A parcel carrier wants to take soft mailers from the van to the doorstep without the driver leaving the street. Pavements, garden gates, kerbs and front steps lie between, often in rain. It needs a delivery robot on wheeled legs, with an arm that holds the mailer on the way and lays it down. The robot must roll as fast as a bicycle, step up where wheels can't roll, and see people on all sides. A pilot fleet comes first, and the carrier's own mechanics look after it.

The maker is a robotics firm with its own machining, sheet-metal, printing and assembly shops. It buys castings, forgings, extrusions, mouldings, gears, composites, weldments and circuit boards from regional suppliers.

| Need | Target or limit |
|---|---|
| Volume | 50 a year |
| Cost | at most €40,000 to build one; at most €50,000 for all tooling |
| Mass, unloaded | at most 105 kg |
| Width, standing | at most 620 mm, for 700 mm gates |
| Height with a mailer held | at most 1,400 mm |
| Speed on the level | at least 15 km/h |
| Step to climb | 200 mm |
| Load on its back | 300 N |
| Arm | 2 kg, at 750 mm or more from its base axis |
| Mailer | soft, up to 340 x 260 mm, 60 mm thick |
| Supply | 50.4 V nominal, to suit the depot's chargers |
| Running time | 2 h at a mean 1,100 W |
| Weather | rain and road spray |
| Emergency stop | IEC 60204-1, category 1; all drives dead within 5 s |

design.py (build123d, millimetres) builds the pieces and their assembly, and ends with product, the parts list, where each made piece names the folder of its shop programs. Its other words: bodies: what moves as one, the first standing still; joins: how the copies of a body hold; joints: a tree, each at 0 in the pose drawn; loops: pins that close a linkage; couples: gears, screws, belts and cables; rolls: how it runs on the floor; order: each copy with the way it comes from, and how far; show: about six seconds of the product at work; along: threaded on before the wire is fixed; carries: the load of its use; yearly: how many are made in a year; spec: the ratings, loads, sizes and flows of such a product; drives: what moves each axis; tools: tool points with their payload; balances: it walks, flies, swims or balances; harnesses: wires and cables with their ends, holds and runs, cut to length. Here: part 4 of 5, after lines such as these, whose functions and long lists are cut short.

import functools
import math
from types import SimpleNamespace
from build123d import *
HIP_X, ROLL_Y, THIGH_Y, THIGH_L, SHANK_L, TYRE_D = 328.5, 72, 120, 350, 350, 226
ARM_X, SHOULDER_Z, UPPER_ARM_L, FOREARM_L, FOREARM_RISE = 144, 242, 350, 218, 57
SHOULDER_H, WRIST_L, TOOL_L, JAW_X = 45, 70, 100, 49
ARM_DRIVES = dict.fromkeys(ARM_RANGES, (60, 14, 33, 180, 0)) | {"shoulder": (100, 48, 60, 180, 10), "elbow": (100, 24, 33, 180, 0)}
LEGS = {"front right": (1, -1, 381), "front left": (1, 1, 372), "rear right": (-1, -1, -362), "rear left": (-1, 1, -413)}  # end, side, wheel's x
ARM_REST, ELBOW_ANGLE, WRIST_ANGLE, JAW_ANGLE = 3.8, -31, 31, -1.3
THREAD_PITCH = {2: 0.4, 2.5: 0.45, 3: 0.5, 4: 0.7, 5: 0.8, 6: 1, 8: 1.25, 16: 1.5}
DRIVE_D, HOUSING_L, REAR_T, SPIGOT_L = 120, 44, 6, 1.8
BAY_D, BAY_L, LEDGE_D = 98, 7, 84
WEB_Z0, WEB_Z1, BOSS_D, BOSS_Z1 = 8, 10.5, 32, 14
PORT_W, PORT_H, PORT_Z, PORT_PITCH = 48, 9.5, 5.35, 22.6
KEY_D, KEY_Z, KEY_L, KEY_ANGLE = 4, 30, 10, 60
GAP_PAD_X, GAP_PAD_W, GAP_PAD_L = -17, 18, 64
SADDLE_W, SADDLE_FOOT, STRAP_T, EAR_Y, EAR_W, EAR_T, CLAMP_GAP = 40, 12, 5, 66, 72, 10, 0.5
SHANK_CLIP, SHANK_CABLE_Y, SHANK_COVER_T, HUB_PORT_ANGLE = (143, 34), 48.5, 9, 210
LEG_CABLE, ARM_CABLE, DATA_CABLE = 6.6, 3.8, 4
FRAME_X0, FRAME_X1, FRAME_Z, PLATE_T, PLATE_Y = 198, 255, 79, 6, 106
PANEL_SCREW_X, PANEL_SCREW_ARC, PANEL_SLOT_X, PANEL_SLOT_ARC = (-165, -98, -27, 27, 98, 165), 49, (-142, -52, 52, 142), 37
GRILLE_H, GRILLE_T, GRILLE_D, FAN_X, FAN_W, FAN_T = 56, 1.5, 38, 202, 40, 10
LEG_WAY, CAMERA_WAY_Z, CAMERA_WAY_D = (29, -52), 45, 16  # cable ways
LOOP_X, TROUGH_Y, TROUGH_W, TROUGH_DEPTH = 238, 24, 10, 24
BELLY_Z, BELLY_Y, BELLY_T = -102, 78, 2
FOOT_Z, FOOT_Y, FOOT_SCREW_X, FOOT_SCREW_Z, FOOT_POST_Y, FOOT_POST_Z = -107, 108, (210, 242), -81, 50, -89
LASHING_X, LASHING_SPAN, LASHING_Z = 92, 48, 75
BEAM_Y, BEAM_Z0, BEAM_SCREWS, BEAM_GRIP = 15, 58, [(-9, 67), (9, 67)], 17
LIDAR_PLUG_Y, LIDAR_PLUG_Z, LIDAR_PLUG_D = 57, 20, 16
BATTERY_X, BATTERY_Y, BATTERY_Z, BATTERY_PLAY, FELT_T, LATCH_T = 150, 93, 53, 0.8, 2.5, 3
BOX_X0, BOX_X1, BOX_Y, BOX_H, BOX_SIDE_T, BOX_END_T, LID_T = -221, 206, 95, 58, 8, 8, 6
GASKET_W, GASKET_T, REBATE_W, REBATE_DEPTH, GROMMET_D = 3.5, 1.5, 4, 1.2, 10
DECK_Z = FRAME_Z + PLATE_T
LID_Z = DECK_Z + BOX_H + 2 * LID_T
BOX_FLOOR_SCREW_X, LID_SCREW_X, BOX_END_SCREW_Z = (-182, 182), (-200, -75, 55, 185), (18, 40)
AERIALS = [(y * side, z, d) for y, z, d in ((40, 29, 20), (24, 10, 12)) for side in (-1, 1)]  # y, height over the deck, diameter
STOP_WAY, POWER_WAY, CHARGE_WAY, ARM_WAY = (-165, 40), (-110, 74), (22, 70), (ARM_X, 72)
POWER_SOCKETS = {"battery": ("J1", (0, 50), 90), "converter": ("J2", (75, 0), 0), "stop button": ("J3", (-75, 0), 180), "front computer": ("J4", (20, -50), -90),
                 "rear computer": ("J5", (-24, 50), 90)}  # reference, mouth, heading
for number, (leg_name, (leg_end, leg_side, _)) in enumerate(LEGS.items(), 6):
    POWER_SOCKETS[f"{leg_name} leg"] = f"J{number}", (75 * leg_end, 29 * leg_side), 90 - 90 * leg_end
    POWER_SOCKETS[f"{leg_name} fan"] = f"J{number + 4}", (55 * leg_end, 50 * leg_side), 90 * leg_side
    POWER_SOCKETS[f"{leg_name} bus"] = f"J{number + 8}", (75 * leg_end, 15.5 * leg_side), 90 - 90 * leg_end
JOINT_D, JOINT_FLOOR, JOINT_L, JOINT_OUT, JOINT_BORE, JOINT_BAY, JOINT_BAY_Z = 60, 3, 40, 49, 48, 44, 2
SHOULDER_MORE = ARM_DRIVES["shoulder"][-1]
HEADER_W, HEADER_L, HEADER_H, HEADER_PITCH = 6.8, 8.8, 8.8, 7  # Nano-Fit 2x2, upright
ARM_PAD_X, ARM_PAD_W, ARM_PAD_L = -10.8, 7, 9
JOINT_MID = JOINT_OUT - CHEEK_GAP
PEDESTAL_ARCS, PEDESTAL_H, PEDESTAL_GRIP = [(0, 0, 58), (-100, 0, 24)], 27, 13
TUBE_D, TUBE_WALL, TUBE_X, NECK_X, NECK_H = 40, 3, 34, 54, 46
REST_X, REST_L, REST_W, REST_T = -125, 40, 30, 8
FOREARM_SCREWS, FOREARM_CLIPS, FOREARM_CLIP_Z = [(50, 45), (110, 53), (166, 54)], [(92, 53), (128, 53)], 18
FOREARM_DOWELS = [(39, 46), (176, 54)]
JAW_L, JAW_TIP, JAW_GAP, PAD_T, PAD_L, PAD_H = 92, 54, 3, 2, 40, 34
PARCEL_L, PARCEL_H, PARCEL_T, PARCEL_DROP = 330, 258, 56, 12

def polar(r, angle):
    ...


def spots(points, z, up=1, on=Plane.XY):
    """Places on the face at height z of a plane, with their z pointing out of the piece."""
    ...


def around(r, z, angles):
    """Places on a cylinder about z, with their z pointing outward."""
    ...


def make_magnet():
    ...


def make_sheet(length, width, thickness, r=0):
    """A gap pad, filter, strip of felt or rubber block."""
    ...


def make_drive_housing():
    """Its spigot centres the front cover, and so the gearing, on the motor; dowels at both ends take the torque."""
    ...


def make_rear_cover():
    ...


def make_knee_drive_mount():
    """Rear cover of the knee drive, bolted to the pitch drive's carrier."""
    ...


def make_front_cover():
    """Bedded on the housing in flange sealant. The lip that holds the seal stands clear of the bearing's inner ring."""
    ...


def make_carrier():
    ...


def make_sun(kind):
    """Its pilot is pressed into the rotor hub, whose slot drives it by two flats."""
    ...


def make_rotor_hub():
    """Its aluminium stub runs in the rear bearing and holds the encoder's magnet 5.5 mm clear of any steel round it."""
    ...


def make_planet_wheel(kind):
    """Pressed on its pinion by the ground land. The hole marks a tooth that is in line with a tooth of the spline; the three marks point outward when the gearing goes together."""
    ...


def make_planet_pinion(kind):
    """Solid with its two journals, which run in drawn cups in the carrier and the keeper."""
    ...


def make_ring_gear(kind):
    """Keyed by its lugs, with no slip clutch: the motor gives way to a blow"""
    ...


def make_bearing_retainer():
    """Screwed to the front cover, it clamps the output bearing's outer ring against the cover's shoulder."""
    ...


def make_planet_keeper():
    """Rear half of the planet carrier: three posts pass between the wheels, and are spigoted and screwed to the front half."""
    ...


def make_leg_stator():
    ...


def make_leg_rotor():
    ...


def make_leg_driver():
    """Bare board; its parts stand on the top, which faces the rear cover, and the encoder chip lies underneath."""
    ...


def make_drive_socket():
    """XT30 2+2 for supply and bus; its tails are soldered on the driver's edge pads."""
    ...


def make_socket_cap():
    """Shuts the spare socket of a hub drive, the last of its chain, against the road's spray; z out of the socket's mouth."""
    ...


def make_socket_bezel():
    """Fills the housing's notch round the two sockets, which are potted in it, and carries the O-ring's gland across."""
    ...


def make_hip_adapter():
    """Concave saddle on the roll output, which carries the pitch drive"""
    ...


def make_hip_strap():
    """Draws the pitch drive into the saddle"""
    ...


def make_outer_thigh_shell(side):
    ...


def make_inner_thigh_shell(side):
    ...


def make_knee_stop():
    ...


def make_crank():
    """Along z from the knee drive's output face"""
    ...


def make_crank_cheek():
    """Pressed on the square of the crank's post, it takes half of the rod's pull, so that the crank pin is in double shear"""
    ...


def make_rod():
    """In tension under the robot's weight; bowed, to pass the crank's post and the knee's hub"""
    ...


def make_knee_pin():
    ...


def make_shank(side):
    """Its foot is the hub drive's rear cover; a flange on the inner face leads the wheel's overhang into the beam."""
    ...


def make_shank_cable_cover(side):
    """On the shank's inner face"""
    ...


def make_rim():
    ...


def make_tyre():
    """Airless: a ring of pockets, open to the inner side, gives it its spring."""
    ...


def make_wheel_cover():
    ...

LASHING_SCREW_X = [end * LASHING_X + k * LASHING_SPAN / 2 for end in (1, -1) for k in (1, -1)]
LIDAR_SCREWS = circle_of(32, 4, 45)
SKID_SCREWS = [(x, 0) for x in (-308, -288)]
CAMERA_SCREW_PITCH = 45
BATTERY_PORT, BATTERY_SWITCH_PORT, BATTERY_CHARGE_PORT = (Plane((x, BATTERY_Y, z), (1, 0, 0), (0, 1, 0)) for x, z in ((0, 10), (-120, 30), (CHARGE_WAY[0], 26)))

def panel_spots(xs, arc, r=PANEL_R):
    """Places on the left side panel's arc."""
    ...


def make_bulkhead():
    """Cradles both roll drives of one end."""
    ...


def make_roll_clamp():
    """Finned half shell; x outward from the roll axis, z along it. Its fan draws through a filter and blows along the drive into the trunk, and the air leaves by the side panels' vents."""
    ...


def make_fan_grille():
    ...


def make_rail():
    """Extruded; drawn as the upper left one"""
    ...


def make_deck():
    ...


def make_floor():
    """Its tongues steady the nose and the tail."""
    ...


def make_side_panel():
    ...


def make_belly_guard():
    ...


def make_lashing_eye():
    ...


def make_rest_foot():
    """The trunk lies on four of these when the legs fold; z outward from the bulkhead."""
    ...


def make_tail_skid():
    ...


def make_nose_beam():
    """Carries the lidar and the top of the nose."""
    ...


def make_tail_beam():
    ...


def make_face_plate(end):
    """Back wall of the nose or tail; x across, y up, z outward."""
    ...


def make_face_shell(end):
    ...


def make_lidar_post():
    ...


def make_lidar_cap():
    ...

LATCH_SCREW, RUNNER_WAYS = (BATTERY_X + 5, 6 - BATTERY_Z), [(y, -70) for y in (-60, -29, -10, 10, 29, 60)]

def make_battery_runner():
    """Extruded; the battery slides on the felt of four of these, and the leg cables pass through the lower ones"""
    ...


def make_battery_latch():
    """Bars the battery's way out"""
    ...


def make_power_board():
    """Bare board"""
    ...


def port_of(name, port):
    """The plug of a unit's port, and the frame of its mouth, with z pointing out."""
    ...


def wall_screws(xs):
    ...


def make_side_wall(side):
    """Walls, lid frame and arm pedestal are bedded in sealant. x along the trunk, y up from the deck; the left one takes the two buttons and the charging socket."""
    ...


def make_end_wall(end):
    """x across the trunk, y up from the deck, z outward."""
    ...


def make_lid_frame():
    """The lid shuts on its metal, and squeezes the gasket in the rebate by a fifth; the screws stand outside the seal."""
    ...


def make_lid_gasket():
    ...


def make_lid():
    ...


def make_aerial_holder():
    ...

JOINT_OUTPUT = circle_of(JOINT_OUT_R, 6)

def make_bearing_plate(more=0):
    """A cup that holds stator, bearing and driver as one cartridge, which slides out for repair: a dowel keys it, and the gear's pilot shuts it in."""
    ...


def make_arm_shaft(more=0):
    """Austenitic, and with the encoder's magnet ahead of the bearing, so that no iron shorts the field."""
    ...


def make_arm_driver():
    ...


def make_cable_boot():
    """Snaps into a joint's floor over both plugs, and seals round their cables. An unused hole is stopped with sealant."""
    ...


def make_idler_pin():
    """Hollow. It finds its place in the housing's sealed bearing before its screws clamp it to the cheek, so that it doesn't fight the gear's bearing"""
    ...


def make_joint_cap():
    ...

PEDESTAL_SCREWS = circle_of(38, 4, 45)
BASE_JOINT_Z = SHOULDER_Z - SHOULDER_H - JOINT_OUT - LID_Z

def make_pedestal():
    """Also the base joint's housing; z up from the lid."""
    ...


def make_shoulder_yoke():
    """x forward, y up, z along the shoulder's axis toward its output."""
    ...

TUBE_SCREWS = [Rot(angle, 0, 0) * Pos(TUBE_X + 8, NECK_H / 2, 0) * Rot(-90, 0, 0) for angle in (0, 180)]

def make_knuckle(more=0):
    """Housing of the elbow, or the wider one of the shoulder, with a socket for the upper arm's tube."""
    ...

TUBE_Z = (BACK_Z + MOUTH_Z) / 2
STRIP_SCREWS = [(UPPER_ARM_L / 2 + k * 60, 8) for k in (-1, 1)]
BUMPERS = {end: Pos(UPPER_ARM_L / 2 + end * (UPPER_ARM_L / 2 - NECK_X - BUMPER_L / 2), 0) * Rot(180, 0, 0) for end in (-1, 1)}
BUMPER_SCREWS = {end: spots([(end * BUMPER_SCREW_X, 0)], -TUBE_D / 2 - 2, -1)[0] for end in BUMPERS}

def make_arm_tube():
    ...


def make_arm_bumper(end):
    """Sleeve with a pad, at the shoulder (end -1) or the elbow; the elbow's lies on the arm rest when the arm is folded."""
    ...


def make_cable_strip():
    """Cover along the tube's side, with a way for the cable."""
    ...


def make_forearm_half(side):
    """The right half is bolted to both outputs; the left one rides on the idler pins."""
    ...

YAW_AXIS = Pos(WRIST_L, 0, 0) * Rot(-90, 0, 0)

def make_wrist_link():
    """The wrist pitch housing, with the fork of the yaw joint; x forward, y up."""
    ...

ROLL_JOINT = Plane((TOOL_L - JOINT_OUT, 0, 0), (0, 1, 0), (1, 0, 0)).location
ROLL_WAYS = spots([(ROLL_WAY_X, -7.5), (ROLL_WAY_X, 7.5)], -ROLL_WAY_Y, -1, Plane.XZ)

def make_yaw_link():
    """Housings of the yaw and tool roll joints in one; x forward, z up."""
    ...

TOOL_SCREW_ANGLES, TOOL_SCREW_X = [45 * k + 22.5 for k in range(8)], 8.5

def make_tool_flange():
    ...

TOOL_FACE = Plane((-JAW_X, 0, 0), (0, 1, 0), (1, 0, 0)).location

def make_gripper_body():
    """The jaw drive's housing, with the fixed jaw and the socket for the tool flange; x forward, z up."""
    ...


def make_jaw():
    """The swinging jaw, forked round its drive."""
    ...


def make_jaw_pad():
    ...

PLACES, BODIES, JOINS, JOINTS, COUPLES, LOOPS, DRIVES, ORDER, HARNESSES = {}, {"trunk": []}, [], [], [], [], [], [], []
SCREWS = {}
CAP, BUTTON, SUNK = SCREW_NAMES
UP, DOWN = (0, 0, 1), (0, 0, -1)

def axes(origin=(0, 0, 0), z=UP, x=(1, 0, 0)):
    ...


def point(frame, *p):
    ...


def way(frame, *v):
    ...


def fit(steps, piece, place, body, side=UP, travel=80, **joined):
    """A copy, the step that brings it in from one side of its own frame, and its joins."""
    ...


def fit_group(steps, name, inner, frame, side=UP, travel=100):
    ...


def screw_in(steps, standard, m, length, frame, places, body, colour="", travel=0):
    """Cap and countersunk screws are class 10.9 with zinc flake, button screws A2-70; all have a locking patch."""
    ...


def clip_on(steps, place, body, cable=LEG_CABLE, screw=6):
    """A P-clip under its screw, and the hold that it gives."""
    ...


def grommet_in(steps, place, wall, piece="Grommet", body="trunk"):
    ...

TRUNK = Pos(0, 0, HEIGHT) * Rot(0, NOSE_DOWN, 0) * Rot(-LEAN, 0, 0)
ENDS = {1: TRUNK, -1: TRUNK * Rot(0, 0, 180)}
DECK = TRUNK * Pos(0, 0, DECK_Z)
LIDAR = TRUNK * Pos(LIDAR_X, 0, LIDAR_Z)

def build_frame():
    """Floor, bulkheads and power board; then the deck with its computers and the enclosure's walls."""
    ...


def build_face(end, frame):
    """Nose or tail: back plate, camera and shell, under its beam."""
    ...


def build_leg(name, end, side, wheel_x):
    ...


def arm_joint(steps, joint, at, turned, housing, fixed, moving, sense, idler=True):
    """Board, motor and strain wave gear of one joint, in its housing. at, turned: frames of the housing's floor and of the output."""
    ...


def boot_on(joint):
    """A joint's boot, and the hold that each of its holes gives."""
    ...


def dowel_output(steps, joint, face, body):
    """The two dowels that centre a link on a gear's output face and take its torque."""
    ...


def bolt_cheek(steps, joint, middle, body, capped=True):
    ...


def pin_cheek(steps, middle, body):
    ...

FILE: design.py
def build_arm():
    """From the pedestal outward; each link's frame lies in the middle of its joint."""
    floor = Pos(0, 0, -JOINT_MID)
    pedestal = TRUNK * Pos(ARM_X, 0, LID_Z)
    yoke = TRUNK * axes((ARM_X, 0, SHOULDER_Z), (0, -1, 0))
    upper = yoke * Rot(0, 0, 180 + ARM_REST)
    elbow = upper * Pos(UPPER_ARM_L, 0) * Rot(0, 0, 180)
    forearm = elbow * Rot(0, 0, -ELBOW_ANGLE)
    forearm_end = forearm * Pos(FOREARM_L, FOREARM_RISE)
    wrist = forearm_end * Rot(0, 0, -WRIST_ANGLE)
    yaw = wrist * YAW_AXIS
    gripper = yaw * Pos(TOOL_L + JAW_X, 0)
    tube, tool, joints = upper * Pos(0, 0, TUBE_Z), gripper * TOOL_FACE, {}

    steps, base = [], pedestal * Pos(0, 0, BASE_JOINT_Z)
    joints["arm base"] = arm_joint(steps, "arm base", base, base, fit(steps, "Arm pedestal", pedestal, "trunk"), "trunk", "shoulder yoke", 1, idler=False)
    lid = fit(steps, "Enclosure lid", TRUNK * Pos(0, 0, LID_Z - LID_T), "trunk", DOWN)
    way_out = grommet_in(steps, TRUNK * Pos(*ARM_WAY, LID_Z), lid, "Small grommet")
    screw_in(steps, CAP, 6, 20, pedestal, spots(PEDESTAL_SCREWS, PEDESTAL_GRIP), "trunk")
    fit(steps, "Arm rest", TRUNK * Pos(REST_X, -TUBE_Z, LID_Z), "trunk", glue=lid)
    fit(ORDER, "Lid frame", DECK * Pos(0, 0, BOX_H), "trunk")
    fit(ORDER, "Lid gasket", TRUNK * Pos(0, 0, LID_Z - LID_T - REBATE_DEPTH), "trunk")
    fit_group(ORDER, "lid", steps, TRUNK)
    screw_in(ORDER, BUTTON, 4, 20, TRUNK, spots(wall_screws(LID_SCREW_X), LID_Z), "trunk")
    dowel_output(ORDER, joints["arm base"], base * Pos(0, 0, JOINT_OUT), "shoulder yoke")
    fit(ORDER, "Shoulder yoke", yoke, "shoulder yoke", (0, 1, 0))
    screw_in(ORDER, CAP, 4, 10, base, spots(JOINT_OUTPUT, JOINT_OUT + 4), "shoulder yoke")

    steps = []
    pipe = fit(steps, "Upper arm tube", tube, "upper arm")
    for end, piece in ((-1, "Arm bumper"), (1, "Elbow bumper")):
        fit(steps, piece, tube * BUMPERS[end], "upper arm", (end, 0, 0), glue=pipe)
        screw_in(steps, BUTTON, 3, 5, tube * BUMPERS[end], [BUMPER_SCREWS[end]], "upper arm")
    for angle in (0, 180):
        strip = fit(steps, "Cable strip", tube * Rot(angle, 0, 0) * Pos(UPPER_ARM_L / 2, 0), "upper arm")
        screw_in(steps, BUTTON, 3, 6, tube * Rot(angle, 0, 0), spots([(x, 0) for x, _ in STRIP_SCREWS], TUBE_D / 2 + 3), "upper arm")
    for joint, piece, frame, turned, other in (("shoulder", "Shoulder knuckle", upper, yoke, "shoulder yoke"), ("elbow", "Arm knuckle", elbow, forearm, "forearm")):
        back = floor * Pos(0, 0, -ARM_DRIVES[joint][-1] / 2)
        knuckle = fit(steps, piece, frame, "upper arm", (-1, 0, 0), glue=pipe)
        for spot in TUBE_SCREWS:
            screw_in(steps, BUTTON, 3, 6, frame * Pos(0, 0, TUBE_Z), [spot], "upper arm")
        joints[joint] = arm_joint(steps, joint, frame * back, turned * back, knuckle, "upper arm", other, -1)
    next(j for j in JOINTS if j["name"] == "shoulder").update(on="shoulder yoke", moves="upper arm")  # its housing swings, and its output stands
    fit_group(ORDER, "upper arm", steps, TRUNK)
    pin_cheek(ORDER, yoke * Pos(0, 0, -SHOULDER_MORE / 2), "shoulder yoke")
    bolt_cheek(ORDER, joints["shoulder"], yoke * Pos(0, 0, SHOULDER_MORE / 2), "shoulder yoke", capped=False)

    half = fit(ORDER, "Right forearm half", forearm, "forearm")
    bolt_cheek(ORDER, joints["elbow"], forearm, "forearm")
    steps = []
    link = fit(steps, "Wrist link", wrist, "wrist link")
    joints["wrist pitch"] = arm_joint(steps, "wrist pitch", wrist * floor, forearm_end * floor, link, "wrist link", "forearm", -1)
    next(j for j in JOINTS if j["name"] == "wrist pitch").update(on="forearm", moves="wrist link")
    fit_group(ORDER, "wrist link", steps, wrist, DOWN)
    bolt_cheek(ORDER, joints["wrist pitch"], forearm_end, "forearm")
    for x, y in FOREARM_DOWELS:
        fit(ORDER, "Dowel 4x10", forearm * Pos(x, y, -KEY_L / 2), "forearm", DOWN, 30, press=half)
    fit(ORDER, "Left forearm half", forearm, "forearm", DOWN)
    screw_in(ORDER, CAP, 4, 20, forearm, spots(FOREARM_SCREWS, -12, -1), "forearm")
    for middle in (forearm, forearm_end):
        pin_cheek(ORDER, middle, "forearm")
    clips = [clip_on(ORDER, forearm * spot, "forearm", ARM_CABLE) for spot in spots(FOREARM_CLIPS, -FOREARM_CLIP_Z, -1)]

    steps = []
    housing = fit(steps, "Yaw link", yaw, "yaw link")
    joints["wrist yaw"] = arm_joint(steps, "wrist yaw", yaw * floor, yaw * floor, housing, "yaw link", "wrist link", 1)
    next(j for j in JOINTS if j["name"] == "wrist yaw").update(on="wrist link", moves="yaw link")
    joints["tool roll"] = arm_joint(steps, "tool roll", yaw * ROLL_JOINT, yaw * ROLL_JOINT, housing, "yaw link", "gripper", 1, idler=False)
    fit_group(ORDER, "yaw link", steps, yaw, (1, 0, 0))
    pin_cheek(ORDER, yaw, "wrist link")
    bolt_cheek(ORDER, joints["wrist yaw"], yaw, "wrist link")
    dowel_output(ORDER, joints["tool roll"], tool, "gripper")
    fit(ORDER, "Tool flange", tool, "gripper")
    screw_in(ORDER, CAP, 4, 10, tool, spots(JOINT_OUTPUT, 4), "gripper")

    steps, jaw_steps = [], []
    housing = fit(steps, "Gripper body", gripper, "gripper")
    joints["jaw"] = arm_joint(steps, "jaw", gripper * floor, gripper * floor, housing, "gripper", "jaw", 1)
    fit(steps, "Jaw pad", gripper * axes((JAW_L - PAD_L / 2 - 4, JAW_GAP, -4), (0, -1, 0)), "gripper", glue=housing)
    jaw = fit(jaw_steps, "Jaw", gripper, "jaw")
    fit(jaw_steps, "Jaw pad", gripper * axes((JAW_L - PAD_L / 2 - 4, -JAW_GAP, -4), (0, 1, 0)), "jaw", glue=jaw)
    fit_group(steps, "jaw", jaw_steps, gripper, (0, -1, 0))
    pin_cheek(steps, gripper, "jaw")
    bolt_cheek(steps, joints["jaw"], gripper, "jaw")
    fit_group(ORDER, "gripper", steps, tool)
    for spot in around(JOINT_D / 2, TOOL_SCREW_X, TOOL_SCREW_ANGLES):
        screw_in(ORDER, BUTTON, 3, 10, tool, [spot], "gripper")
    seals = {name: boot_on(joint) for name, joint in joints.items() if joint.idler}
    seals["tool roll"] = {k: grommet_in(ORDER, yaw * spot, joints["tool roll"].housing, "Small grommet", "yaw link") for k, spot in zip((-1, 1), ROLL_WAYS)}
    for hold in seals["tool roll"].values():
        hold["after"] = hold["by"]
    fit(ORDER, "Parcel", gripper * Pos(42, 0, -PARCEL_DROP), "gripper", (1, 0, 0))
    return SimpleNamespace(**locals())


def close_trunk():
    """Battery, panels, belly guard and feet."""
    fit(ORDER, "Battery", TRUNK, "trunk", (0, 1, 0), 270)
    for half in ENDS.values():
        flank = half * Plane.XZ.location
        for turn in (0, 180):
            latch = flank * Rot(0, 0, turn) * Pos(LATCH_SCREW[0], 0, BATTERY_Y)
            fit(ORDER, "Battery latch", latch, "trunk", travel=40)
            screw_in(ORDER, CAP, 4, 10, latch, spots([(0, LATCH_SCREW[1]), (0, -LATCH_SCREW[1])], LATCH_T), "trunk")
        for x in (-LASHING_X, LASHING_X):
            fit(ORDER, "Lashing eye", flank * Pos(x, LASHING_Z, PLATE_Y), "trunk", travel=30)
        screw_in(ORDER, BUTTON, 3, 8, flank, spots([(x, LASHING_Z) for x in LASHING_SCREW_X], PLATE_Y + 2), "trunk", "black")
        for end in ENDS:
            foot = flank * Pos(end * sum(FOOT_SCREW_X) / 2, 0, ROLL_Y - CLAMP_GAP)
            fit(ORDER, "Rest foot", foot, "trunk", travel=45)
            screw_in(ORDER, CAP, 5, 35, foot, spots([(x - sum(FOOT_SCREW_X) / 2, FOOT_SCREW_Z) for x in FOOT_SCREW_X], 27), "trunk")
    fit(ORDER, "Tail skid", TRUNK, "trunk", DOWN)
    screw_in(ORDER, CAP, 4, 12, TRUNK, spots(SKID_SCREWS, -DECK_Z - 6, -1), "trunk")
    fit(ORDER, "Belly guard", TRUNK, "trunk", DOWN)
    for half in ENDS.values():
        screw_in(ORDER, BUTTON, 3, 8, half, spots([(x, -LASHING_Z) for x in PANEL_SCREW_X], PLATE_Y + BELLY_T, on=Plane.XZ), "trunk")
        fit(ORDER, "Side panel", half, "trunk", (0, 1, 0))
        for up in (1, -1):
            screw_in(ORDER, BUTTON, 3, 8, half, panel_spots(PANEL_SCREW_X, up * PANEL_SCREW_ARC), "trunk")


WALL_WAYS = build_frame()
LIMBS = [build_leg(name, *leg) for name, leg in LEGS.items()]
build_face("nose", ENDS[1])
build_face("tail", ENDS[-1])
ARM = build_arm()
close_trunk()


# ---------------------------------------------------------------- Wiring
# 50.4 V: battery (60 A fuse) to the power board, which fuses four legs (20 A blade fuses in holders, behind their switches), the converter (15 A) and two base computers (3 A each).
#   The four drivers of a leg share 15 A mean and 30 A for a stroke, which is one drive's rated torque at its top speed; peak torque is for low speed.
#   Braking current goes back into the battery. The charging socket (9 A) leads to the battery's own charging port.
#   Each leg is one chain of supply and RS-485: roll, pitch, knee, hub. Every motor and rotor encoder sits on its own Leg driver; there are no brakes.
#   A rotor's encoder gives its joint's angle within one turn of the rotor, and the pose at power-on tells which turn: the trunk on its feet with the knees shut,
#   the upper arm on its rest, and the other arm joints at their index holes.
# 12 V, 1 A: from the power board to the four fans.
# 24 V, 25 A: from the converter to graphics computer, switch and modem (limited to 4 A), and through a switched outlet (6 A, 20 A for a second) to the chain of seven Arm drivers.
#   The brake chopper hangs on that outlet, behind its switch, and burns what the arm gives back.
# 5 V: from the computers' ports to four cameras and the inertial unit. The lidar is fed by the switch.
# Power button: works the battery's own switch and precharge.
# Stop button (IEC 60204-1, category 1): one contact has the front computer brake, lay the trunk down and fold the arm. The other starts the power board's timer,
#   which cuts the four legs and the arm's outlet 4.5 s later, whatever the computers do.

LEG_WIRES = ("AWG16 grey silicone", 15), ("AWG16 black silicone", 15), ("AWG22 white silicone", 0.1), ("AWG22 brown silicone", 0.1)
ARM_WIRES = ("AWG20 grey PTFE", 4), ("AWG20 black PTFE", 4), ("AWG26 white PTFE", 0.1), ("AWG26 brown PTFE", 0.1)


def place_of(name):
    piece, number = name.rsplit("-", 1)
    return PLACES[piece][int(number) - 1]


def end_on(name, by, at, out, row=None, **more):
    """A harness's end on a copy, in that copy's own frame."""
    frame = place_of(name)
    return {"on": name, "by": by, "at": point(frame, *at), "out": way(frame, *out)} | ({"row": way(frame, *row)} if row else {}) | more


def unit_end(name, port, **more):
    plug, mouth = port_of(name.rsplit("-", 1)[0], port)
    return end_on(name, plug, mouth.origin, mouth.z_dir, mouth.x_dir, **more)


def board_end(socket, **more):
    ref, _, heading = POWER_SOCKETS[socket]
    return {"board": "Power board-1", "ref": ref, "out": way(TRUNK, *polar(1, heading), 0)} | more


def led(frame, *points, flip=(1, 1, 1)):
    return [point(frame, *[k * v for k, v in zip(flip, p)]) for p in points]


def harness(name, after, ends, *runs, **words):
    HARNESSES.append({"name": name, "after": after, "ends": ends, "runs": list(runs)} | words)


def ready_cable(name, after, kind, d, a, b, *via, **words):
    harness(name, after, {"a": a, "b": b}, ["a", *via, "b"], cables=[{"kind": kind, "d": d, "from": "a", "to": "b", "amps": 0.4}], **words)


def drive_link(name, after, wires, a, b, *runs, **holds):
    """Supply and bus from one drive to the next."""
    harness(name, after, {"a": a, "b": b}, *runs, holds=holds, wires=[[net, f"a.{k}", f"b.{k}", *wire] for k, (net, wire) in enumerate(zip(("VIN", "GND", "A", "B"), wires), 1)])


def covered(cover, *via):
    return {"via": list(via), "cover": cover}


def wire_leg(leg):
    name, flip, hand, sleeved = leg.name, (leg.end, leg.side, 1), (1, leg.hand, 1), functools.partial(covered, "grey sleeve")
    mouth = lambda sockets, k, **more: end_on(sockets[k], "XT30 4", (DRIVE_D / 2, 0, PORT_Z), (1, 0, 0), (0, 1, 0), keyed="in and out are wired alike", **more)
    turn, bus, threaded = leg.end * leg.side, name.split()[0].upper(), {"fitted_in_place": True}
    angled = {"exit": way(leg.thigh, *UP)}
    nets = name.upper().replace(" ", "_"), "GND", f"{bus}_A", f"{bus}_B"
    harness(f"{name} feed", leg.way_out["by"], {"a": board_end(f"{name} leg", keyed="label", **threaded), "b": mouth(leg.roll_sockets, -turn), "c": board_end(f"{name} bus", keyed="label", **threaded)},
            ["a", 33, "fork"], covered("twisted", "c", 48, "fork"),
            covered("ties", "fork", 165, *led(TRUNK, (142, 29, -70), (162, 34, -68), (167, 44, -45), flip=flip), "clip", 63, *led(TRUNK, (174, 42, 73), flip=flip), "b"),
            holds={"fork": {"at": led(TRUNK, (120, 29, -69), flip=flip)[0], "along": way(TRUNK, leg.end, 0, 0)}, "clip": WALL_WAYS[leg.end, leg.side]},
            wires=[[net, start, f"b.{k}", *wire] for k, (net, start, wire) in enumerate(zip(nets, ("a.2", "a.1", "c.1", "c.2"), LEG_WIRES), 1)])
    drive_link(f"{name} roll loop", leg.way_out["by"], LEG_WIRES, mouth(leg.roll_sockets, turn, **threaded), mouth(leg.pitch_sockets, turn),
               covered("ties", "a", 225, *led(TRUNK, (181, 20, 64), (168, 21, 50), (168, 27, -30), (176, 29, -48), (198, *LEG_WAY), flip=flip), "wall"),
               sleeved("wall", 180, *led(TRUNK, (276, 29, -66), (284, 36, -95), (272, 56, -108), (264, 60, -86), (278, 44, -68), flip=flip), "b"), wall=leg.way_out)
    on_hip = functools.partial(led, leg.hip, flip=flip)
    to_clip = [123, *on_hip((-20, -30, -76), (10, -12, -70), (36, 7, -60)), "inner"]
    if leg.end > 0:
        loop = [94, *on_hip((68, 4, -10), (66, 12, 20)), "outer", 285, *on_hip((62, 22, -34), (36, 34, -60), (34, 62, -60), (68, 74, -20), (58, 76, 42))]
    else:
        loop = [97, *on_hip((69, 10, 0)), "outer", 285, *on_hip((28, 14, 64), (-4, 40, 69), (26, 70, 63), (62, 74, 26), (70, 72, -12), (58, 70, -42))]
    drive_link(f"{name} pitch loop", leg.hip_clips["outer"]["by"], LEG_WIRES, mouth(leg.pitch_sockets, -turn), mouth(leg.knee_sockets, leg.side, **angled),
               sleeved("a", *to_clip, *loop, "b"), **leg.hip_clips)
    length, past_head = (225, [(-64, -18, -52), (-48, -44, -38), (0, -65, -36), (40, -58, -36)]) if leg.end > 0 else (75, [(66, 8, -50), (76, -6, -36)])
    drive_link(f"{name} wheel cable", leg.shank_clip["by"], LEG_WIRES, mouth(leg.knee_sockets, leg.hand, **angled), mouth(leg.hub_sockets, leg.side),
               sleeved("a", length, *led(leg.thigh, *past_head, flip=hand), "upper", 112 if leg.end > 0 else 92, "lower", 355, *led(leg.thigh, (270, -62, -36), (345, -38, -36), flip=hand),
                       *led(leg.shank, (60, 0, -26), flip=hand), "shank", 222,
                       *led(leg.shank, (170, SHANK_CABLE_Y, -13.5), (238, SHANK_CABLE_Y, -13.5), (264, 28, -15), (266, -10, -12), (276, -24, -3), flip=hand), "b"),
               upper=leg.thigh_clips[0], lower=leg.thigh_clips[1], shank=leg.shank_clip)
    harness(f"{name} fan lead", leg.fan, {"a": board_end(f"{name} fan"), "b": end_on(leg.fan, "lead", (0, -FAN_W / 2, 4), (0, -1, 0))},
            covered("twisted", "a", 245, *led(TRUNK, (70, 62, -71), (142, 60, -72), (166, 72, -68), (166, 128, -25), (165, 139, -5), (174, 141, 0), flip=flip), "b"),
            wires=[["+12V", "a.1", "b.1", "AWG26 red", 0.1], ["GND", "a.2", "b.2", "AWG26 black", 0.1]])


def wire_trunk():
    front, rear, graphics, switch, converter = "Base computer-1", "Base computer-2", "Graphics computer-1", "Network switch-1", "Converter-1"
    lan, threaded, framed = ("Cat6 slim patch cable", DATA_CABLE), {"fitted_in_place": True}, "Cable gland-1"
    harness("Battery lead", "Power board-1", {"a": board_end("battery"), "b": end_on("Battery-1", "XT90 2", BATTERY_PORT.origin, BATTERY_PORT.z_dir, BATTERY_PORT.x_dir, after="Battery-1")},
            covered("bonded", "a", 130, *led(TRUNK, (0, 84, -66), (0, 98, -56), (0, 124, -34), (0, 133, -8)), "b"),
            wires=[["GND", "a.1", "b.1", "AWG8 black silicone", 40], ["VIN", "a.2", "b.2", "AWG8 red silicone", 40]])
    cores = {"FRONT_A": "white", "REAR_A": "yellow", "HALT": "orange", "GND": "black", "FRONT_B": "blue", "REAR_B": "green", "HALT_RETURN": "brown", "FRONT_COMPUTER": "red"}
    for end, name, computer, wires in ((1, "front computer", front, [[net, f"a.{k}", f"b.{k}", f"AWG24 {colour} PTFE", 0.1 if k % 4 else 0.6] for k, (net, colour) in enumerate(cores.items(), 1)]),
                                       (-1, "rear computer", rear, [["GND", "a.1", "b.4", "AWG22 black", 0.6], ["REAR_COMPUTER", "a.2", "b.8", "AWG22 red", 0.6]])):
        harness(f"{name} lead", framed, {"a": board_end(name), "b": unit_end(computer, "supply", keyed="label")},
                covered("twisted", "a", 275, *led(ENDS[end], (38, -72, -69), (100, -66, -68), (142, -60, -68), (168, -56, -58)), "clip", 95, *led(ENDS[end], (162, -58, 65), (142, -60, 70), (116, -57, 68)), "b"),
                holds={"clip": WALL_WAYS[end, "computer"]}, wires=wires)
    for end, name, computer in ((1, "nose", front), (-1, "tail", rear)):
        grommet = f"Camera grommet-{1 + (end < 0)}"
        wall = {"by": grommet, "after": grommet, "at": point(ENDS[end], FRAME_X1 - 2, 0, CAMERA_WAY_Z), "along": way(ENDS[end], -1, 0, 0)}
        tie = {"tie": f"{name.capitalize()} beam-1", "at": point(ENDS[end], 284 if end > 0 else 315, 0, BEAM_Z0 - 1.6), "along": way(ENDS[end], -1, 0, 0)}
        ready_cable(f"{name} camera cable", "@" + name, "USB cable", 3, end_on(f"{name.capitalize()} camera-1", "USB-C", (0, 0, 0), DOWN, (1, 0, 0)),
                    unit_end(computer, "camera"), 101 if end > 0 else 80, "beam", 35 if end > 0 else 68, "wall", 230,
                    *led(ENDS[end], (198, 0, 48), (170, 22, 64), (160, 54, 70), (142, 58, 68), (102, 72, 67)), holds={"beam": tie, "wall": wall})
    harness("Inertial unit lead", converter, {"a": unit_end("Inertial unit-1", "out"), "b": unit_end(front, "inertial", keyed="label")},
            covered("twisted", "a", 80, *led(TRUNK, (4, 42, 69), (22, 54, 69)), "b"),
            wires=[[net, f"a.{k + 1}", f"b.{k + 1}", f"AWG28 {colour}", 0.1] for k, (net, colour) in enumerate((("+5V", "red"), ("GND", "black"), ("TX>RX", "white"), ("RX>TX", "blue")))])
    ready_cable("Computer link", converter, *lan, unit_end(front, "lan 2"), unit_end(rear, "lan 1"), 150, *led(TRUNK, (35, -80, 68), (-35, -80, 68)))
    loop = lambda y: [*led(TRUNK, (198, y, 64), (222, y, 62)), "deck", 78, *led(TRUNK, (242, y, 112), (228, y, 131))]
    ready_cable("Network loop", framed, *lan, unit_end(front, "lan 1", **threaded), unit_end(switch, "base", **threaded), 230,
                *led(TRUNK, (82, 78, 68), (142, 62, 72), (170, 40, 74)), *loop(TROUGH_Y), "wall", 275, *led(DECK, (100, TROUGH_Y, 48), (-30, TROUGH_Y, 57)),
                holds={"deck": WALL_WAYS["network deck"], "wall": WALL_WAYS["network"]})
    harness("Supply loop", framed, {"a": board_end("converter"), "b": unit_end(converter, "in", **threaded)},
            covered("sleeve", "a", 305, *led(TRUNK, (142, -10, -70), (168, -8, -60), (174, -6, -30), (174, -12, 42)), *loop(-TROUGH_Y), "wall", 75, "b"),
            holds={"deck": WALL_WAYS["supply deck"], "wall": WALL_WAYS["supply"]}, wires=[["GND", "a.1", "b.1", "AWG16 black silicone", 6], ["CONVERTER", "a.2", "b.2", "AWG16 red silicone", 6]])
    harness("Stop lead", framed, {"a": board_end("stop button", **threaded), "b": end_on("Stop button-1", "solder", (0, 0, -30), DOWN, (1, 0, 0), pitch=3), "c": unit_end(converter, "enable", keyed="red housing")},
            covered("twisted", "a", 280, *led(TRUNK, (-142, 10, -70), (-168, 8, -62), (-174, 6, -30), (-164, 8, 40), (-165, 36, 64), (*STOP_WAY, FRAME_Z)), "fork"),
            covered("twisted", "fork", 34, "b"), covered("twisted", "fork", 295, *led(DECK, (-155, 46, 28), (-140, 58, 10), (0, 58, 6), (75, 62, 6)), "c"),
            holds={"fork": {"at": point(DECK, *STOP_WAY, 10), "along": way(DECK, *UP)}},
            wires=[[net, f"a.{k}", to, f"AWG24 {colour}", 0.01] for k, (net, to, colour) in enumerate((
                ("STOP_FEED", "b.1", "red"), ("STOP", "b.2", "yellow"), ("HALT", "b.3", "orange"), ("HALT_RETURN", "b.4", "brown"), ("ARM_ON", "c.1", "violet"), ("ARM_RETURN", "c.2", "grey")), 1)])
    harness("Charging lead", framed, {"a": end_on("Charging socket-1", "solder", (0, 0, -16), DOWN, (1, 0, 0), pitch=5),
                                      "b": end_on("Battery-1", "XT30 2", BATTERY_CHARGE_PORT.origin, BATTERY_PORT.z_dir, BATTERY_PORT.x_dir, after="Battery-1", **threaded)},
            covered("twisted", "a", 175, *led(TRUNK, (42, 60, 118), (26, 58, 112), (*CHARGE_WAY, DECK_Z + 6), (*CHARGE_WAY, FRAME_Z - 2), (22, 84, 61), (22, 102, 53), (22, 120, 40)), "b"),
            wires=[["GND", "a.1", "b.1", "AWG18 black silicone", 9], ["CHARGE", "a.2", "b.2", "AWG18 red silicone", 9]])
    harness("Chopper lead", converter, {"a": unit_end(converter, "chopper", keyed="wired as the arm's"), "b": unit_end("Brake chopper-1", "in")}, covered("twisted", "a", 49, "b"),
            wires=[["GND", "a.1", "b.1", "AWG20 black silicone", 4], ["VIN", "a.2", "b.2", "AWG20 red silicone", 4]])
    harness("Power button lead", framed, {"a": end_on("Power button-1", "solder", (0, 0, -20), DOWN, (1, 0, 0), pitch=3),
                                          "b": end_on("Battery-1", "JST PH 2", BATTERY_SWITCH_PORT.origin, BATTERY_PORT.z_dir, BATTERY_PORT.x_dir, after="Battery-1", **threaded)},
            covered("twisted", "a", 165, *led(TRUNK, (-122, 62, 110), (-112, 70, 98), (*POWER_WAY, DECK_Z + 4), (*POWER_WAY, FRAME_Z - 2), (-112, 84, 60), (-117, 100, 53), (-120, 112, 42)), "b"),
            wires=[["ON", "a.1", "b.1", "AWG26 blue", 0.01], ["ON_RETURN", "a.2", "b.2", "AWG26 grey", 0.01]])

    users = {"graphics": (graphics, 1.7), "switch": (switch, 0.7), "modem": ("Modem-1", 0.3)}
    harness("24 V tree", converter, {"a": unit_end(converter, "units")} | {name: unit_end(unit, "supply", keyed="all three are wired alike") for name, (unit, _) in users.items()},
            covered("ties", "a", 35, "first", 90, "second", 90, *led(DECK, (-85, -64, 8)), "modem"), ["first", 32, "graphics"], ["second", 34, "switch"],
            holds={name: {"at": point(DECK, x, -70, 8), "along": way(DECK, -1, 0, 0)} for name, x in (("first", 60), ("second", -25))},
            wires=[[net, f"a.{k + 1 + 3 * row}", f"{name}.{row + 1}", f"AWG22 {colour}", amps] for k, (name, (_, amps)) in enumerate(users.items())
                   for row, (net, colour) in enumerate((("GND", "black"), ("+24V", "red")))])
    ready_cable("Graphics link", converter, *lan, unit_end(switch, "graphics"), unit_end(graphics, "lan"), 76, *led(DECK, (-28, 0, 60)))
    ready_cable("Modem link", converter, *lan, unit_end(switch, "modem"), unit_end("Modem-1", "lan"), 75, *led(DECK, (-95, 0, 60)))
    for k, (side, y) in enumerate((("right", -1), ("left", 1))):
        ready_cable(f"{side} camera cable", converter, "USB cable", 3, end_on(f"Side camera-{k + 1}", "lead", (16, 0, -8), (1, 0, 0)), unit_end(graphics, side), 105,
                    *led(DECK, (5, 76 * y, 36), (22, 56 * y, 55)))
    for k, (y, z, d) in enumerate(AERIALS):
        aerial = f"{'Mobile' if d > 15 else 'Wi-Fi'} aerial-{k % 2 + 1}"
        ready_cable(f"Aerial lead {k + 1}", aerial, "coax RG178", 1.8, end_on(aerial, "lead", (0, 0, -BOX_END_T - 3), DOWN), unit_end("Modem-1", f"aerial {k}", **threaded), 75)
    ready_cable("Lidar cable", "@nose", *lan, end_on("Lidar base-1", "lead", (-LIDAR_PLUG_D, -LIDAR_PLUG_Y, LIDAR_PLUG_Z), (-1, 0, 0)), unit_end(switch, "lidar", **threaded), 130,
                *led(TRUNK, (290, -60, 116)), "wall", 300, *led(DECK, (140, -48, 30), (60, -18, 45), (-30, -24, 57)), holds={"wall": WALL_WAYS["lidar"]})


def wire_arm():
    """From the boots in the hollow idler pins along the arm's left side, not through the links and joints"""
    def mouth(joint, k, **more):
        angled = {"exit": way(ARM.yaw, 0, 1, 0)} if joint == "tool roll" else {}
        return end_on(ARM.joints[joint].sockets[k], "Nano-Fit 2x2", (0, 0, HEADER_H), UP, (0, 1, 0), keyed="in and out are wired alike", **angled, **more)

    def link(name, a, b, *via, **holds):
        """From a socket of one joint to a socket of the next, through the seals of both. The tool roll's two are plugged in before its cartridge goes home."""
        inside = [joint == "tool roll" for joint, _ in (a, b)]
        ends = [mouth(*end, **threaded, **{} if early else {"after": last}) for end, early in zip((a, b), inside)]
        start, finish = (22 if early else 4 for early in inside)
        drive_link(name, "Yaw link-1" if any(inside) else last, ARM_WIRES, *ends, ["a", start, "outlet"], sleeved("outlet", *via, "inlet"), ["inlet", finish, "b"],
                   outlet=ARM.seals[a[0]][a[1]], inlet=ARM.seals[b[0]][b[1]], **holds)

    sleeved, threaded, last = functools.partial(covered, "grey sleeve"), {"fitted_in_place": True}, "@gripper"
    harness("Arm feed", "Lid frame-1", {"a": unit_end("Converter-1", "arm"), "b": mouth("arm base", -1), "c": unit_end("Graphics computer-1", "arm")},
            covered("twisted", "a", 115, *led(DECK, (112, -14, 42), (118, -34, 34), (140, -24, 30)), "b"), covered("twisted", "c", 125, *led(DECK, (75, 4, 32), (110, 20, 28), (140, 8, 30)), "b"),
            wires=[[net, start, f"b.{k + 1}", *wire] for k, (net, start, wire) in enumerate(zip(("VIN", "GND", "A", "B"), ("a.2", "a.1", "c.1", "c.2"), ARM_WIRES))])
    drive_link("Arm base loop", ARM.way_out["by"], ARM_WIRES, mouth("arm base", 1, **threaded), mouth("shoulder", 1, after=last, **threaded),
               sleeved("a", 100, *led(DECK, (ARM_X, 22, 38), (ARM_X, 56, 40)), "lid", 280, *led(TRUNK, (140, 82, 185), (120, 118, 215), (132, 112, 255), (ARM_X, 75, 246)), "inlet"),
               ["inlet", 4, "b"], lid=ARM.way_out, inlet=ARM.seals["shoulder"][1])
    to_strip = [(18, -5, -48), (56, -8.5, -26), (85, -8.5, -20.7), (112, -8.5, -20.7)]
    link("Upper arm cable", ("shoulder", -1), ("elbow", 1), 380, *led(ARM.tube, *to_strip, *[(UPPER_ARM_L - x, y, z) for x, y, z in reversed(to_strip)]))
    link("Forearm cable", ("elbow", -1), ("wrist pitch", 1), 130, *led(ARM.forearm, (15, 15, -58), (50, 40, -48)), "first", 37, "second", 120,
         *led(ARM.forearm, (168, 50, -48), (202, 58, -58)), first=ARM.clips[0], second=ARM.clips[1])
    link("Wrist loop", ("wrist pitch", -1), ("wrist yaw", -1), 135, *led(ARM.wrist, (14, -14, -56), (40, -40, -42), (62, -49, -12)))
    link("Yaw link cable", ("wrist yaw", 1), ("tool roll", -1), 98, *led(ARM.yaw, (8, 14, -46), (30, 38, -40), (42, 44, -20)))
    link("Gripper loop", ("tool roll", 1), ("jaw", 1), 235, *led(ARM.yaw, (52, 70, 14), (100, 90, -10), (140, 40, -46)))


for limb in LIMBS:
    wire_leg(limb)
wire_trunk()
wire_arm()

# ---------------------------------------------------------------- Pieces

AL6061, AL6063, AL7075, AL5052 = "aluminium 6061-T6", "aluminium 6063-T6", "aluminium 7075-T6", "aluminium 5052-H32"
GEAR_STEEL, TOUGH_STEEL = "case-hardening steel 16MnCr5", "alloy steel 42CrMo4"
SILVER, BRIGHT, GREY, DARK, BLACK = (f"{colour} anodised aluminium" for colour in ("#c3c5cc", "#e2e5ec", "#94979b", "#45464a", "#1d1e21"))
GREY_PAINT, DARK_PAINT, BLACK_PAINT, GREY_PLASTIC = "#8e9195 paint", "#45464a paint", "#1d1e21 paint", "#9b9ea4 plastic"
LEG_MOTOR = "frameless brushless motor 102 x 23, rotor 80 x 19, 50 V, 5 N m rated, 16 N m at 110 A peak"
ARM_MOTOR = "frameless brushless motor 46 x 15, 24 V, 0.33 N m rated, 0.8 N m at 8 A peak"
SHOULDER_MOTOR = "frameless brushless motor 46 x 25, 24 V, 0.66 N m rated, 0.8 N m at the driver's 8 A"
IDLER_BALL_BEARING = "sealed ball bearing 6705-2RS, 25 x 32 x 4"
CROSSED_ROLLER = "crossed roller bearing 70 x 90 x 10"
STRAIN_WAVE = "high-torque strain wave reducer, size 17, {}:1, with crossed roller output bearing"
LIDAR = "32-line lidar, 12 W by PoE, IP67"


def made(name, material, finish):
    return name, {"folder": name.lower().replace(" ", "_"), "material": material, "finish": finish}


def bought(name, what, finish=None, grams=None, holes=None, **more):
    return name, {key: value for key, value in {"bought": what, "finish": finish, "grams": grams, "threads": holes}.items() if value} | more


def threads(d, centres, z0, z1, pitch=None, male=False):
    return [{"male": male, "d": d, "pitch": pitch or THREAD_PITCH[d], "from": [x, y, z0], "to": [x, y, z1]} for x, y in centres]


def copies(piece, shape):
    return [shape.moved(place) for place in PLACES[piece]]


PIECES = dict([
    made("Floor", AL6061, SILVER),
    made("Deck", AL6061, SILVER),
    made("Bulkhead", AL6061, SILVER),
    made("Roll clamp", AL6061, SILVER),
    made("Nose beam", AL6061, SILVER),
    made("Tail beam", AL6061, SILVER),
    made("Lidar cap", AL6061, SILVER),
    made("Rail", AL6063, SILVER),
    made("Battery runner", AL6063, SILVER),
    made("Fan grille", AL5052, SILVER),
    made("Side panel", AL5052, SILVER),
    made("Belly guard", AL5052, DARK_PAINT),
    made("Battery latch", AL5052, SILVER),
    made("Lashing eye", "stainless spring steel 301", BLACK_PAINT),
    made("Tail skid", "PA12", "#55575b plastic"),
    made("Rest foot", "PA12", "#55575b plastic"),
    made("Nose plate", AL6061, BLACK),
    made("Nose shell", "PA12", GREY_PLASTIC),
    made("Tail plate", AL6061, BLACK),
    made("Tail shell", "PA12", GREY_PLASTIC),
    made("Lidar post", AL6061, BLACK),
    made("Aerial holder", "PA12", GREY_PLASTIC),
    made("Power board", "FR4", "green plastic"),
    made("Right enclosure wall", AL6061, BRIGHT),
    made("Left enclosure wall", AL6061, BRIGHT),
    made("Front enclosure wall", AL6061, BRIGHT),
    made("Rear enclosure wall", AL6061, BRIGHT),
    made("Lid frame", AL6061, BRIGHT),
    made("Lid gasket", "rubber EPDM", "black rubber"),
    made("Enclosure lid", AL6061, BRIGHT),
    made("Drive housing", AL6061, DARK),
    made("Rear cover", AL6061, DARK),
    made("Front cover", AL6061, DARK),
    made("Knee drive mount", AL7075, DARK),
    made("Carrier", AL7075, "aluminium"),
    made("Rotor hub", AL7075, "aluminium"),
    made("Hip sun", GEAR_STEEL, "steel"),
    made("Knee sun", GEAR_STEEL, "steel"),
    made("Hub sun", GEAR_STEEL, "steel"),
    made("Hip planet wheel", GEAR_STEEL, "steel"),
    made("Knee planet wheel", GEAR_STEEL, "steel"),
    made("Planet pinion", GEAR_STEEL, "steel"),
    made("Hub planet", GEAR_STEEL, "steel"),
    made("Ring gear", TOUGH_STEEL, "steel"),
    made("Hub ring gear", TOUGH_STEEL, "steel"),
    made("Bearing retainer", "steel C45", "steel"),
    made("Planet keeper", AL7075, "aluminium"),
    made("Socket bezel", "PA12", "black plastic"),
    made("Leg driver", "FR4", "green plastic"),
    made("Hip adapter", AL7075, GREY),
    made("Hip strap", AL7075, GREY),
    made("Right inner thigh shell", AL6061, GREY_PAINT),
    made("Right outer thigh shell", AL6061, GREY_PAINT),
    made("Right shank", AL7075, GREY),
    made("Right shank cable cover", "PA12", GREY_PLASTIC),
    made("Left inner thigh shell", AL6061, GREY_PAINT),
    made("Left outer thigh shell", AL6061, GREY_PAINT),
    made("Left shank", AL7075, GREY),
    made("Left shank cable cover", "PA12", GREY_PLASTIC),
    made("Knee stop", "rubber EPDM", "#7d8084 rubber"),
    made("Crank", AL7075, DARK),
    made("Crank cheek", "steel C45", "zinc steel"),
    made("Knee rod", "wear steel 450 HB", DARK_PAINT),
    made("Knee pin", TOUGH_STEEL, "steel"),
    made("Rim", AL6061, SILVER),
    made("Tyre", "rubber NR", "black rubber"),
    made("Wheel cover", AL5052, BLACK_PAINT),
    made("Arm pedestal", AL6061, SILVER),
    made("Shoulder yoke", AL6061, SILVER),
    made("Arm knuckle", AL6061, SILVER),
    made("Shoulder knuckle", AL6061, SILVER),
    made("Upper arm tube", AL6061, SILVER),
    made("Right forearm half", AL6061, SILVER),
    made("Left forearm half", AL6061, SILVER),
    made("Wrist link", AL6061, SILVER),
    made("Yaw link", AL6061, SILVER),
    made("Tool flange", AL6061, SILVER),
    made("Gripper body", AL6061, SILVER),
    made("Jaw", AL6061, SILVER),
    made("Joint cap", AL5052, SILVER),
    made("Arm bumper", "PA12", "#b9bcc2 plastic"),
    made("Elbow bumper", "PA12", "#b9bcc2 plastic"),
    made("Cable strip", "PA12", "#d0d3d8 plastic"),
    made("Idler pin", AL6061, SILVER),
    made("Cable boot", "rubber EPDM", "black rubber"),
    made("Arm rest", "rubber EPDM", "#7d8084 rubber"),
    made("Jaw pad", "rubber NR", "black rubber"),
    made("Bearing plate", AL6061, "aluminium"),
    made("Shoulder bearing plate", AL6061, "aluminium"),
    made("Arm motor shaft", "stainless steel 303", "stainless steel"),
    made("Shoulder motor shaft", "stainless steel 303", "stainless steel"),
    made("Arm driver", "FR4", "green plastic"),
    bought("Leg stator", LEG_MOTOR, "copper", 420),
    bought("Leg rotor", LEG_MOTOR, "steel", 140),
    bought("Drive socket", "XT30 2+2 socket with solder tails, 15 A, 30 A peak", "black plastic", 3),
    bought("Socket cap", "push-in rubber blanking cap for XT30 2+2", "black rubber", 1, material="rubber EPDM"),
    bought("Leg gap pad", "self-adhesive thermal gap pad 18 x 64, 1 thick when fitted, 6 W/m K", "grey rubber", 4),
    bought("Arm gap pad", "self-adhesive thermal gap pad 7 x 9, 1 thick when fitted, 6 W/m K", "grey rubber", 0.2),
    bought("Encoder magnet", "MAGNET 6x2.5"),
    bought("Bearing 6803 outer ring", "BEARING 6803"),
    bought("Bearing 6803 inner ring", "BEARING 6803"),
    bought("Bearing 686 outer ring", "BEARING 686"),
    bought("Bearing 686 inner ring", "BEARING 686"),
    bought("Bearing 688 outer ring", "BEARING 688"),
    bought("Bearing 688 inner ring", "BEARING 688"),
    bought("Bearing 6705 outer ring", IDLER_BALL_BEARING, "steel", 4),
    bought("Bearing 6705 inner ring", IDLER_BALL_BEARING, "steel", 3),
    bought("Crossed roller outer ring", CROSSED_ROLLER, "steel", 105),
    bought("Crossed roller inner ring", CROSSED_ROLLER, "steel", 92),
    bought("Output seal", "X-ring seal AS568-041, 75.92 x 1.78, NBR", "black rubber", 1, material="rubber NBR"),
    bought("Cover O-ring", "ORING 99x1.5"),
    bought("Output pin", "hardened and ground dowel pin 8 x 12, ISO 8734", "steel", 5),
    bought("Crank pin", "hardened and ground dowel pin 12 x 24, ISO 8734", "steel", 21),
    bought("Lever pin", "hardened and ground dowel pin 12 x 30, ISO 8734", "steel", 26),
    bought("Dowel 3x8", "ISO2338 3x8"),
    bought("Dowel 3x12", "ISO2338 3x12"),
    bought("Dowel 4x10", "ISO2338 4x10"),
    bought("Dowel 4x26", "ISO2338 4x26"),
    bought("Insert M3", "INSERT M3x6"),
    bought("Insert M4", "INSERT M4x8"),
    bought("Planet bearing", "needle roller bearing HK0808, 8 x 12 x 8", "steel", 3),
    bought("Rod bush", "plain bearing bush 12 x 14 x 12, PTFE-lined bronze", "bronze", 4),
    bought("Crank bush", "plain bearing bush 15 x 17 x 8, PTFE-lined bronze", "bronze", 3),
    bought("Knee bearing", "full-complement needle roller bearing HN1612, 16 x 22 x 12", "steel", 14),
    bought("Thrust washer", "thrust washer 16 x 30 x 1, PTFE-lined bronze", "bronze", 3),
    bought("Leg cable clip", "P-clip 6.5, nylon", GREY_PLASTIC, 1),
    bought("Arm cable clip", "P-clip 3.8, nylon", GREY_PLASTIC, 1),
    bought("Grommet", "split push-in rubber grommet 6.5 x 10", "black rubber", 1, material="rubber EPDM"),
    bought("Small grommet", "split push-in rubber grommet 4 x 10", "black rubber", 1, material="rubber EPDM"),
    bought("Camera grommet", "split push-in rubber grommet 3 x 16", "black rubber", 2, material="rubber EPDM"),
    bought("Fan", "fan 40 x 40 x 10, 12 V 1.2 W, IP68", "black plastic", 15),
    bought("Fan filter", "water-repellent filter mesh 40 x 40 x 1", "#4a4458 plastic", 1),
    bought("Runner felt", "self-adhesive felt strip 10 x 3, 180 long, squeezed to 2.5", "dark grey fabric", 2),
    bought("Battery", "lithium-ion battery pack 50.4 V 45 Ah 2250 Wh, with protection board, on/off input, precharge, thermistor, 60 A fuse and a fused charging port", "dark grey plastic", 12000),
    bought("Board spacer", "nylon spacer M3 x 4", "white plastic", 0.1),
    bought("Base computer", "fanless x86 computer with two RS-485 ports and a stop input, 18-60 V 30 W", BLACK, 300),
    bought("Inertial unit", "inertial measurement unit, 5 V 0.5 W", BLACK, 20),
    bought("Graphics computer", "graphics computer, 24 V 40 W", BLACK, 550),
    bought("Network switch", "gigabit switch with one PoE port, 24 V 3 W", BLACK, 110),
    bought("Modem", "5G, Wi-Fi and GNSS modem, 24 V 6 W", BLACK, 130),
    bought("Converter", "DC-DC converter 36-75 V to 24 V 600 W, with current-limited outlets and an enable input for the arm's", BLACK, 320),
    bought("Brake chopper", "shunt regulator with its resistor, clamps at 26.5 V, 15 W mean, 250 W peak", BLACK, 45),
    bought("Nose camera", "stereo depth and colour camera, 5 V 2 W, 29 deep", "black plastic", 75, threads(3, [(side * CAMERA_SCREW_PITCH / 2, 0) for side in (1, -1)], 0, 6)),
    bought("Tail camera", "stereo depth and colour camera, 5 V 2 W, 15 deep", "black plastic", 45, threads(3, [(side * CAMERA_SCREW_PITCH / 2, 0) for side in (1, -1)], 0, 6)),
    bought("Lidar base", LIDAR, SILVER, 600, threads(4, LIDAR_SCREWS, 0, 8)),
    bought("Lidar window", LIDAR, "#0d0f12 plastic", 400),
    bought("Side camera", "sealed fisheye camera, 5 V 1 W", "black plastic", 60),
    bought("Mobile aerial", "mobile aerial, rod type with M8 stud", "#2a2e35 plastic", 45, threads(8, [(0, 0)], 0, -BOX_END_T - 3, 1.25, True)),

    bought("Wi-Fi aerial", "Wi-Fi aerial, rod type with M8 stud", "#2a2e35 plastic", 22, threads(8, [(0, 0)], 0, -BOX_END_T - 3, 1.25, True)),
    bought("Cable gland", "cable gland M16 x 1.5, nickel-plated brass", "chrome", 25, threads(16, [(0, 0)], 0, -8, 1.5, True)),
    bought("Stop button", "emergency stop switch 16 mm, two NC contacts, 24 V 1 A", "red plastic", 20, threads(16, [(0, 0)], 0, -14, 1, True)),
    bought("Power button", "sealed push button switch 16 mm, one NO contact, 24 V 1 A", "stainless steel", 12, threads(16, [(0, 0)], 0, -14, 1, True)),
    bought("Charging socket", "sealed two-pole panel socket 16 mm with cap, 60 V 10 A", "black plastic", 14, threads(16, [(0, 0)], 0, -14, 1, True)),
    bought("Button nut", "ring nut M16 x 1", "black plastic", 1, threads(16, [(0, 0)], 0, 4, 1)),
    bought("Arm stator", ARM_MOTOR, "copper", 70),
    bought("Arm rotor", ARM_MOTOR, "steel", 33),
    bought("Shoulder stator", SHOULDER_MOTOR, "copper", 130),
    bought("Shoulder rotor", SHOULDER_MOTOR, "steel", 66),
    bought("Circular spline 60", STRAIN_WAVE.format(60), "steel", 125),
    bought("Flexspline 60", STRAIN_WAVE.format(60), "steel", 85, threads(4, JOINT_OUTPUT, JOINT_OUT, JOINT_OUT - 7.5)),
    bought("Wave generator 60", STRAIN_WAVE.format(60), "steel", 30),
    bought("Circular spline 100", STRAIN_WAVE.format(100), "steel", 125),
    bought("Flexspline 100", STRAIN_WAVE.format(100), "steel", 85, threads(4, JOINT_OUTPUT, JOINT_OUT, JOINT_OUT - 7.5)),
    bought("Wave generator 100", STRAIN_WAVE.format(100), "steel", 30),
    bought("Axial socket", "Nano-Fit 2x2 board socket, upright, surface mount, 8 A", "black plastic", 1),
    bought("Parcel", "padded foam mailer 335 x 258", "white plastic", 300, prop=True, material="foam"),
    *[bought(name, f"{standard} M{m}x{length}", finish) for name, (standard, m, length, finish) in SCREWS.items()],
])

if __name__ == "__main__":
    assembly = Compound(children=[
        *copies("Floor", make_floor()),  # Floor
        *copies("Deck", make_deck()),  # Deck
        *copies("Bulkhead", make_bulkhead()),  # Bulkhead
        *copies("Roll clamp", make_roll_clamp()),  # Roll clamp
        *copies("Nose beam", make_nose_beam()),  # Nose beam
        *copies("Tail beam", make_tail_beam()),  # Tail beam
        *copies("Lidar cap", make_lidar_cap()),  # Lidar cap
        *copies("Rail", make_rail()),  # Rail
        *copies("Battery runner", make_battery_runner()),  # Battery runner
        *copies("Fan grille", make_fan_grille()),  # Fan grille
        *copies("Side panel", make_side_panel()),  # Side panel
        *copies("Belly guard", make_belly_guard()),  # Belly guard
        *copies("Battery latch", make_battery_latch()),  # Battery latch
        *copies("Lashing eye", make_lashing_eye()),  # Lashing eye
        *copies("Tail skid", make_tail_skid()),  # Tail skid
        *copies("Rest foot", make_rest_foot()),  # Rest foot
        *copies("Nose plate", make_face_plate("nose")),  # Nose plate
        *copies("Nose shell", make_face_shell("nose")),  # Nose shell
        *copies("Tail plate", make_face_plate("tail")),  # Tail plate
        *copies("Tail shell", make_face_shell("tail")),  # Tail shell
        *copies("Lidar post", make_lidar_post()),  # Lidar post
        *copies("Aerial holder", make_aerial_holder()),  # Aerial holder
        *copies("Power board", make_power_board()),  # Power board
        *copies("Right enclosure wall", make_side_wall("right")),  # Right enclosure wall
        *copies("Left enclosure wall", make_side_wall("left")),  # Left enclosure wall
        *copies("Front enclosure wall", make_end_wall("front")),  # Front enclosure wall
        *copies("Rear enclosure wall", make_end_wall("rear")),  # Rear enclosure wall
        *copies("Lid frame", make_lid_frame()),  # Lid frame
        *copies("Lid gasket", make_lid_gasket()),  # Lid gasket
        *copies("Enclosure lid", make_lid()),  # Enclosure lid
        *copies("Drive housing", make_drive_housing()),  # Drive housing
        *copies("Rear cover", make_rear_cover()),  # Rear cover
        *copies("Front cover", make_front_cover()),  # Front cover
        *copies("Knee drive mount", make_knee_drive_mount()),  # Knee drive mount
        *copies("Carrier", make_carrier()),  # Carrier
        *copies("Rotor hub", make_rotor_hub()),  # Rotor hub
        *copies("Hip sun", make_sun("hip")),  # Hip sun
        *copies("Knee sun", make_sun("knee")),  # Knee sun
        *copies("Hub sun", make_sun("hub")),  # Hub sun
        *copies("Hip planet wheel", make_planet_wheel("hip")),  # Hip planet wheel
        *copies("Knee planet wheel", make_planet_wheel("knee")),  # Knee planet wheel
        *copies("Planet pinion", make_planet_pinion("hip")),  # Planet pinion
        *copies("Hub planet", make_planet_pinion("hub")),  # Hub planet
        *copies("Ring gear", make_ring_gear("hip")),  # Ring gear
        *copies("Hub ring gear", make_ring_gear("hub")),  # Hub ring gear
        *copies("Bearing retainer", make_bearing_retainer()),  # Bearing retainer
        *copies("Planet keeper", make_planet_keeper()),  # Planet keeper
        *copies("Socket bezel", make_socket_bezel()),  # Socket bezel
        *copies("Leg driver", make_leg_driver()),  # Leg driver
        *copies("Hip adapter", make_hip_adapter()),  # Hip adapter
        *copies("Hip strap", make_hip_strap()),  # Hip strap
        *copies("Right inner thigh shell", make_inner_thigh_shell("right")),  # Right inner thigh shell
        *copies("Right outer thigh shell", make_outer_thigh_shell("right")),  # Right outer thigh shell
        *copies("Right shank", make_shank("right")),  # Right shank
        *copies("Right shank cable cover", make_shank_cable_cover("right")),  # Right shank cable cover
        *copies("Left inner thigh shell", make_inner_thigh_shell("left")),  # Left inner thigh shell
        *copies("Left outer thigh shell", make_outer_thigh_shell("left")),  # Left outer thigh shell
        *copies("Left shank", make_shank("left")),  # Left shank
        *copies("Left shank cable cover", make_shank_cable_cover("left")),  # Left shank cable cover
        *copies("Knee stop", make_knee_stop()),  # Knee stop
        *copies("Crank", make_crank()),  # Crank
        *copies("Crank cheek", make_crank_cheek()),  # Crank cheek
        *copies("Knee rod", make_rod()),  # Knee rod
        *copies("Knee pin", make_knee_pin()),  # Knee pin
        *copies("Rim", make_rim()),  # Rim
        *copies("Tyre", make_tyre()),  # Tyre
        *copies("Wheel cover", make_wheel_cover()),  # Wheel cover
        *copies("Arm pedestal", make_pedestal()),  # Arm pedestal
        *copies("Shoulder yoke", make_shoulder_yoke()),  # Shoulder yoke
        *copies("Arm knuckle", make_knuckle()),  # Arm knuckle
        *copies("Shoulder knuckle", make_knuckle(SHOULDER_MORE)),  # Shoulder knuckle
        *copies("Upper arm tube", make_arm_tube()),  # Upper arm tube
        *copies("Right forearm half", make_forearm_half("right")),  # Right forearm half
        *copies("Left forearm half", make_forearm_half("left")),  # Left forearm half
        *copies("Wrist link", make_wrist_link()),  # Wrist link
        *copies("Yaw link", make_yaw_link()),  # Yaw link
        *copies("Tool flange", make_tool_flange()),  # Tool flange
        *copies("Gripper body", make_gripper_body()),  # Gripper body
        *copies("Jaw", make_jaw()),  # Jaw
        *copies("Joint cap", make_joint_cap()),  # Joint cap
        *copies("Arm bumper", make_arm_bumper(-1)),  # Arm bumper
        *copies("Elbow bumper", make_arm_bumper(1)),  # Elbow bumper
        *copies("Cable strip", make_cable_strip()),  # Cable strip
        *copies("Idler pin", make_idler_pin()),  # Idler pin
        *copies("Cable boot", make_cable_boot()),  # Cable boot
        *copies("Arm rest", make_sheet(REST_L, REST_W, REST_T, 4)),  # Arm rest
        *copies("Jaw pad", make_jaw_pad()),  # Jaw pad
        *copies("Bearing plate", make_bearing_plate()),  # Bearing plate
        *copies("Shoulder bearing plate", make_bearing_plate(SHOULDER_MORE)),  # Shoulder bearing plate
        *copies("Arm motor shaft", make_arm_shaft()),  # Arm motor shaft
        *copies("Shoulder motor shaft", make_arm_shaft(SHOULDER_MORE)),  # Shoulder motor shaft
        *copies("Arm driver", make_arm_driver()),  # Arm driver
        *copies("Leg stator", make_leg_stator()),  # Leg stator
        *copies("Leg rotor", make_leg_rotor()),  # Leg rotor
        *copies("Drive socket", make_drive_socket()),  # Drive socket
        *copies("Socket cap", make_socket_cap()),  # Socket cap
        *copies("Leg gap pad", make_sheet(GAP_PAD_W, GAP_PAD_L, WEB_Z0 - BAY_L)),  # Leg gap pad
        *copies("Arm gap pad", make_sheet(ARM_PAD_W, ARM_PAD_L, WEB_Z0 - BAY_L)),  # Arm gap pad
        *copies("Encoder magnet", make_magnet()),  # Encoder magnet
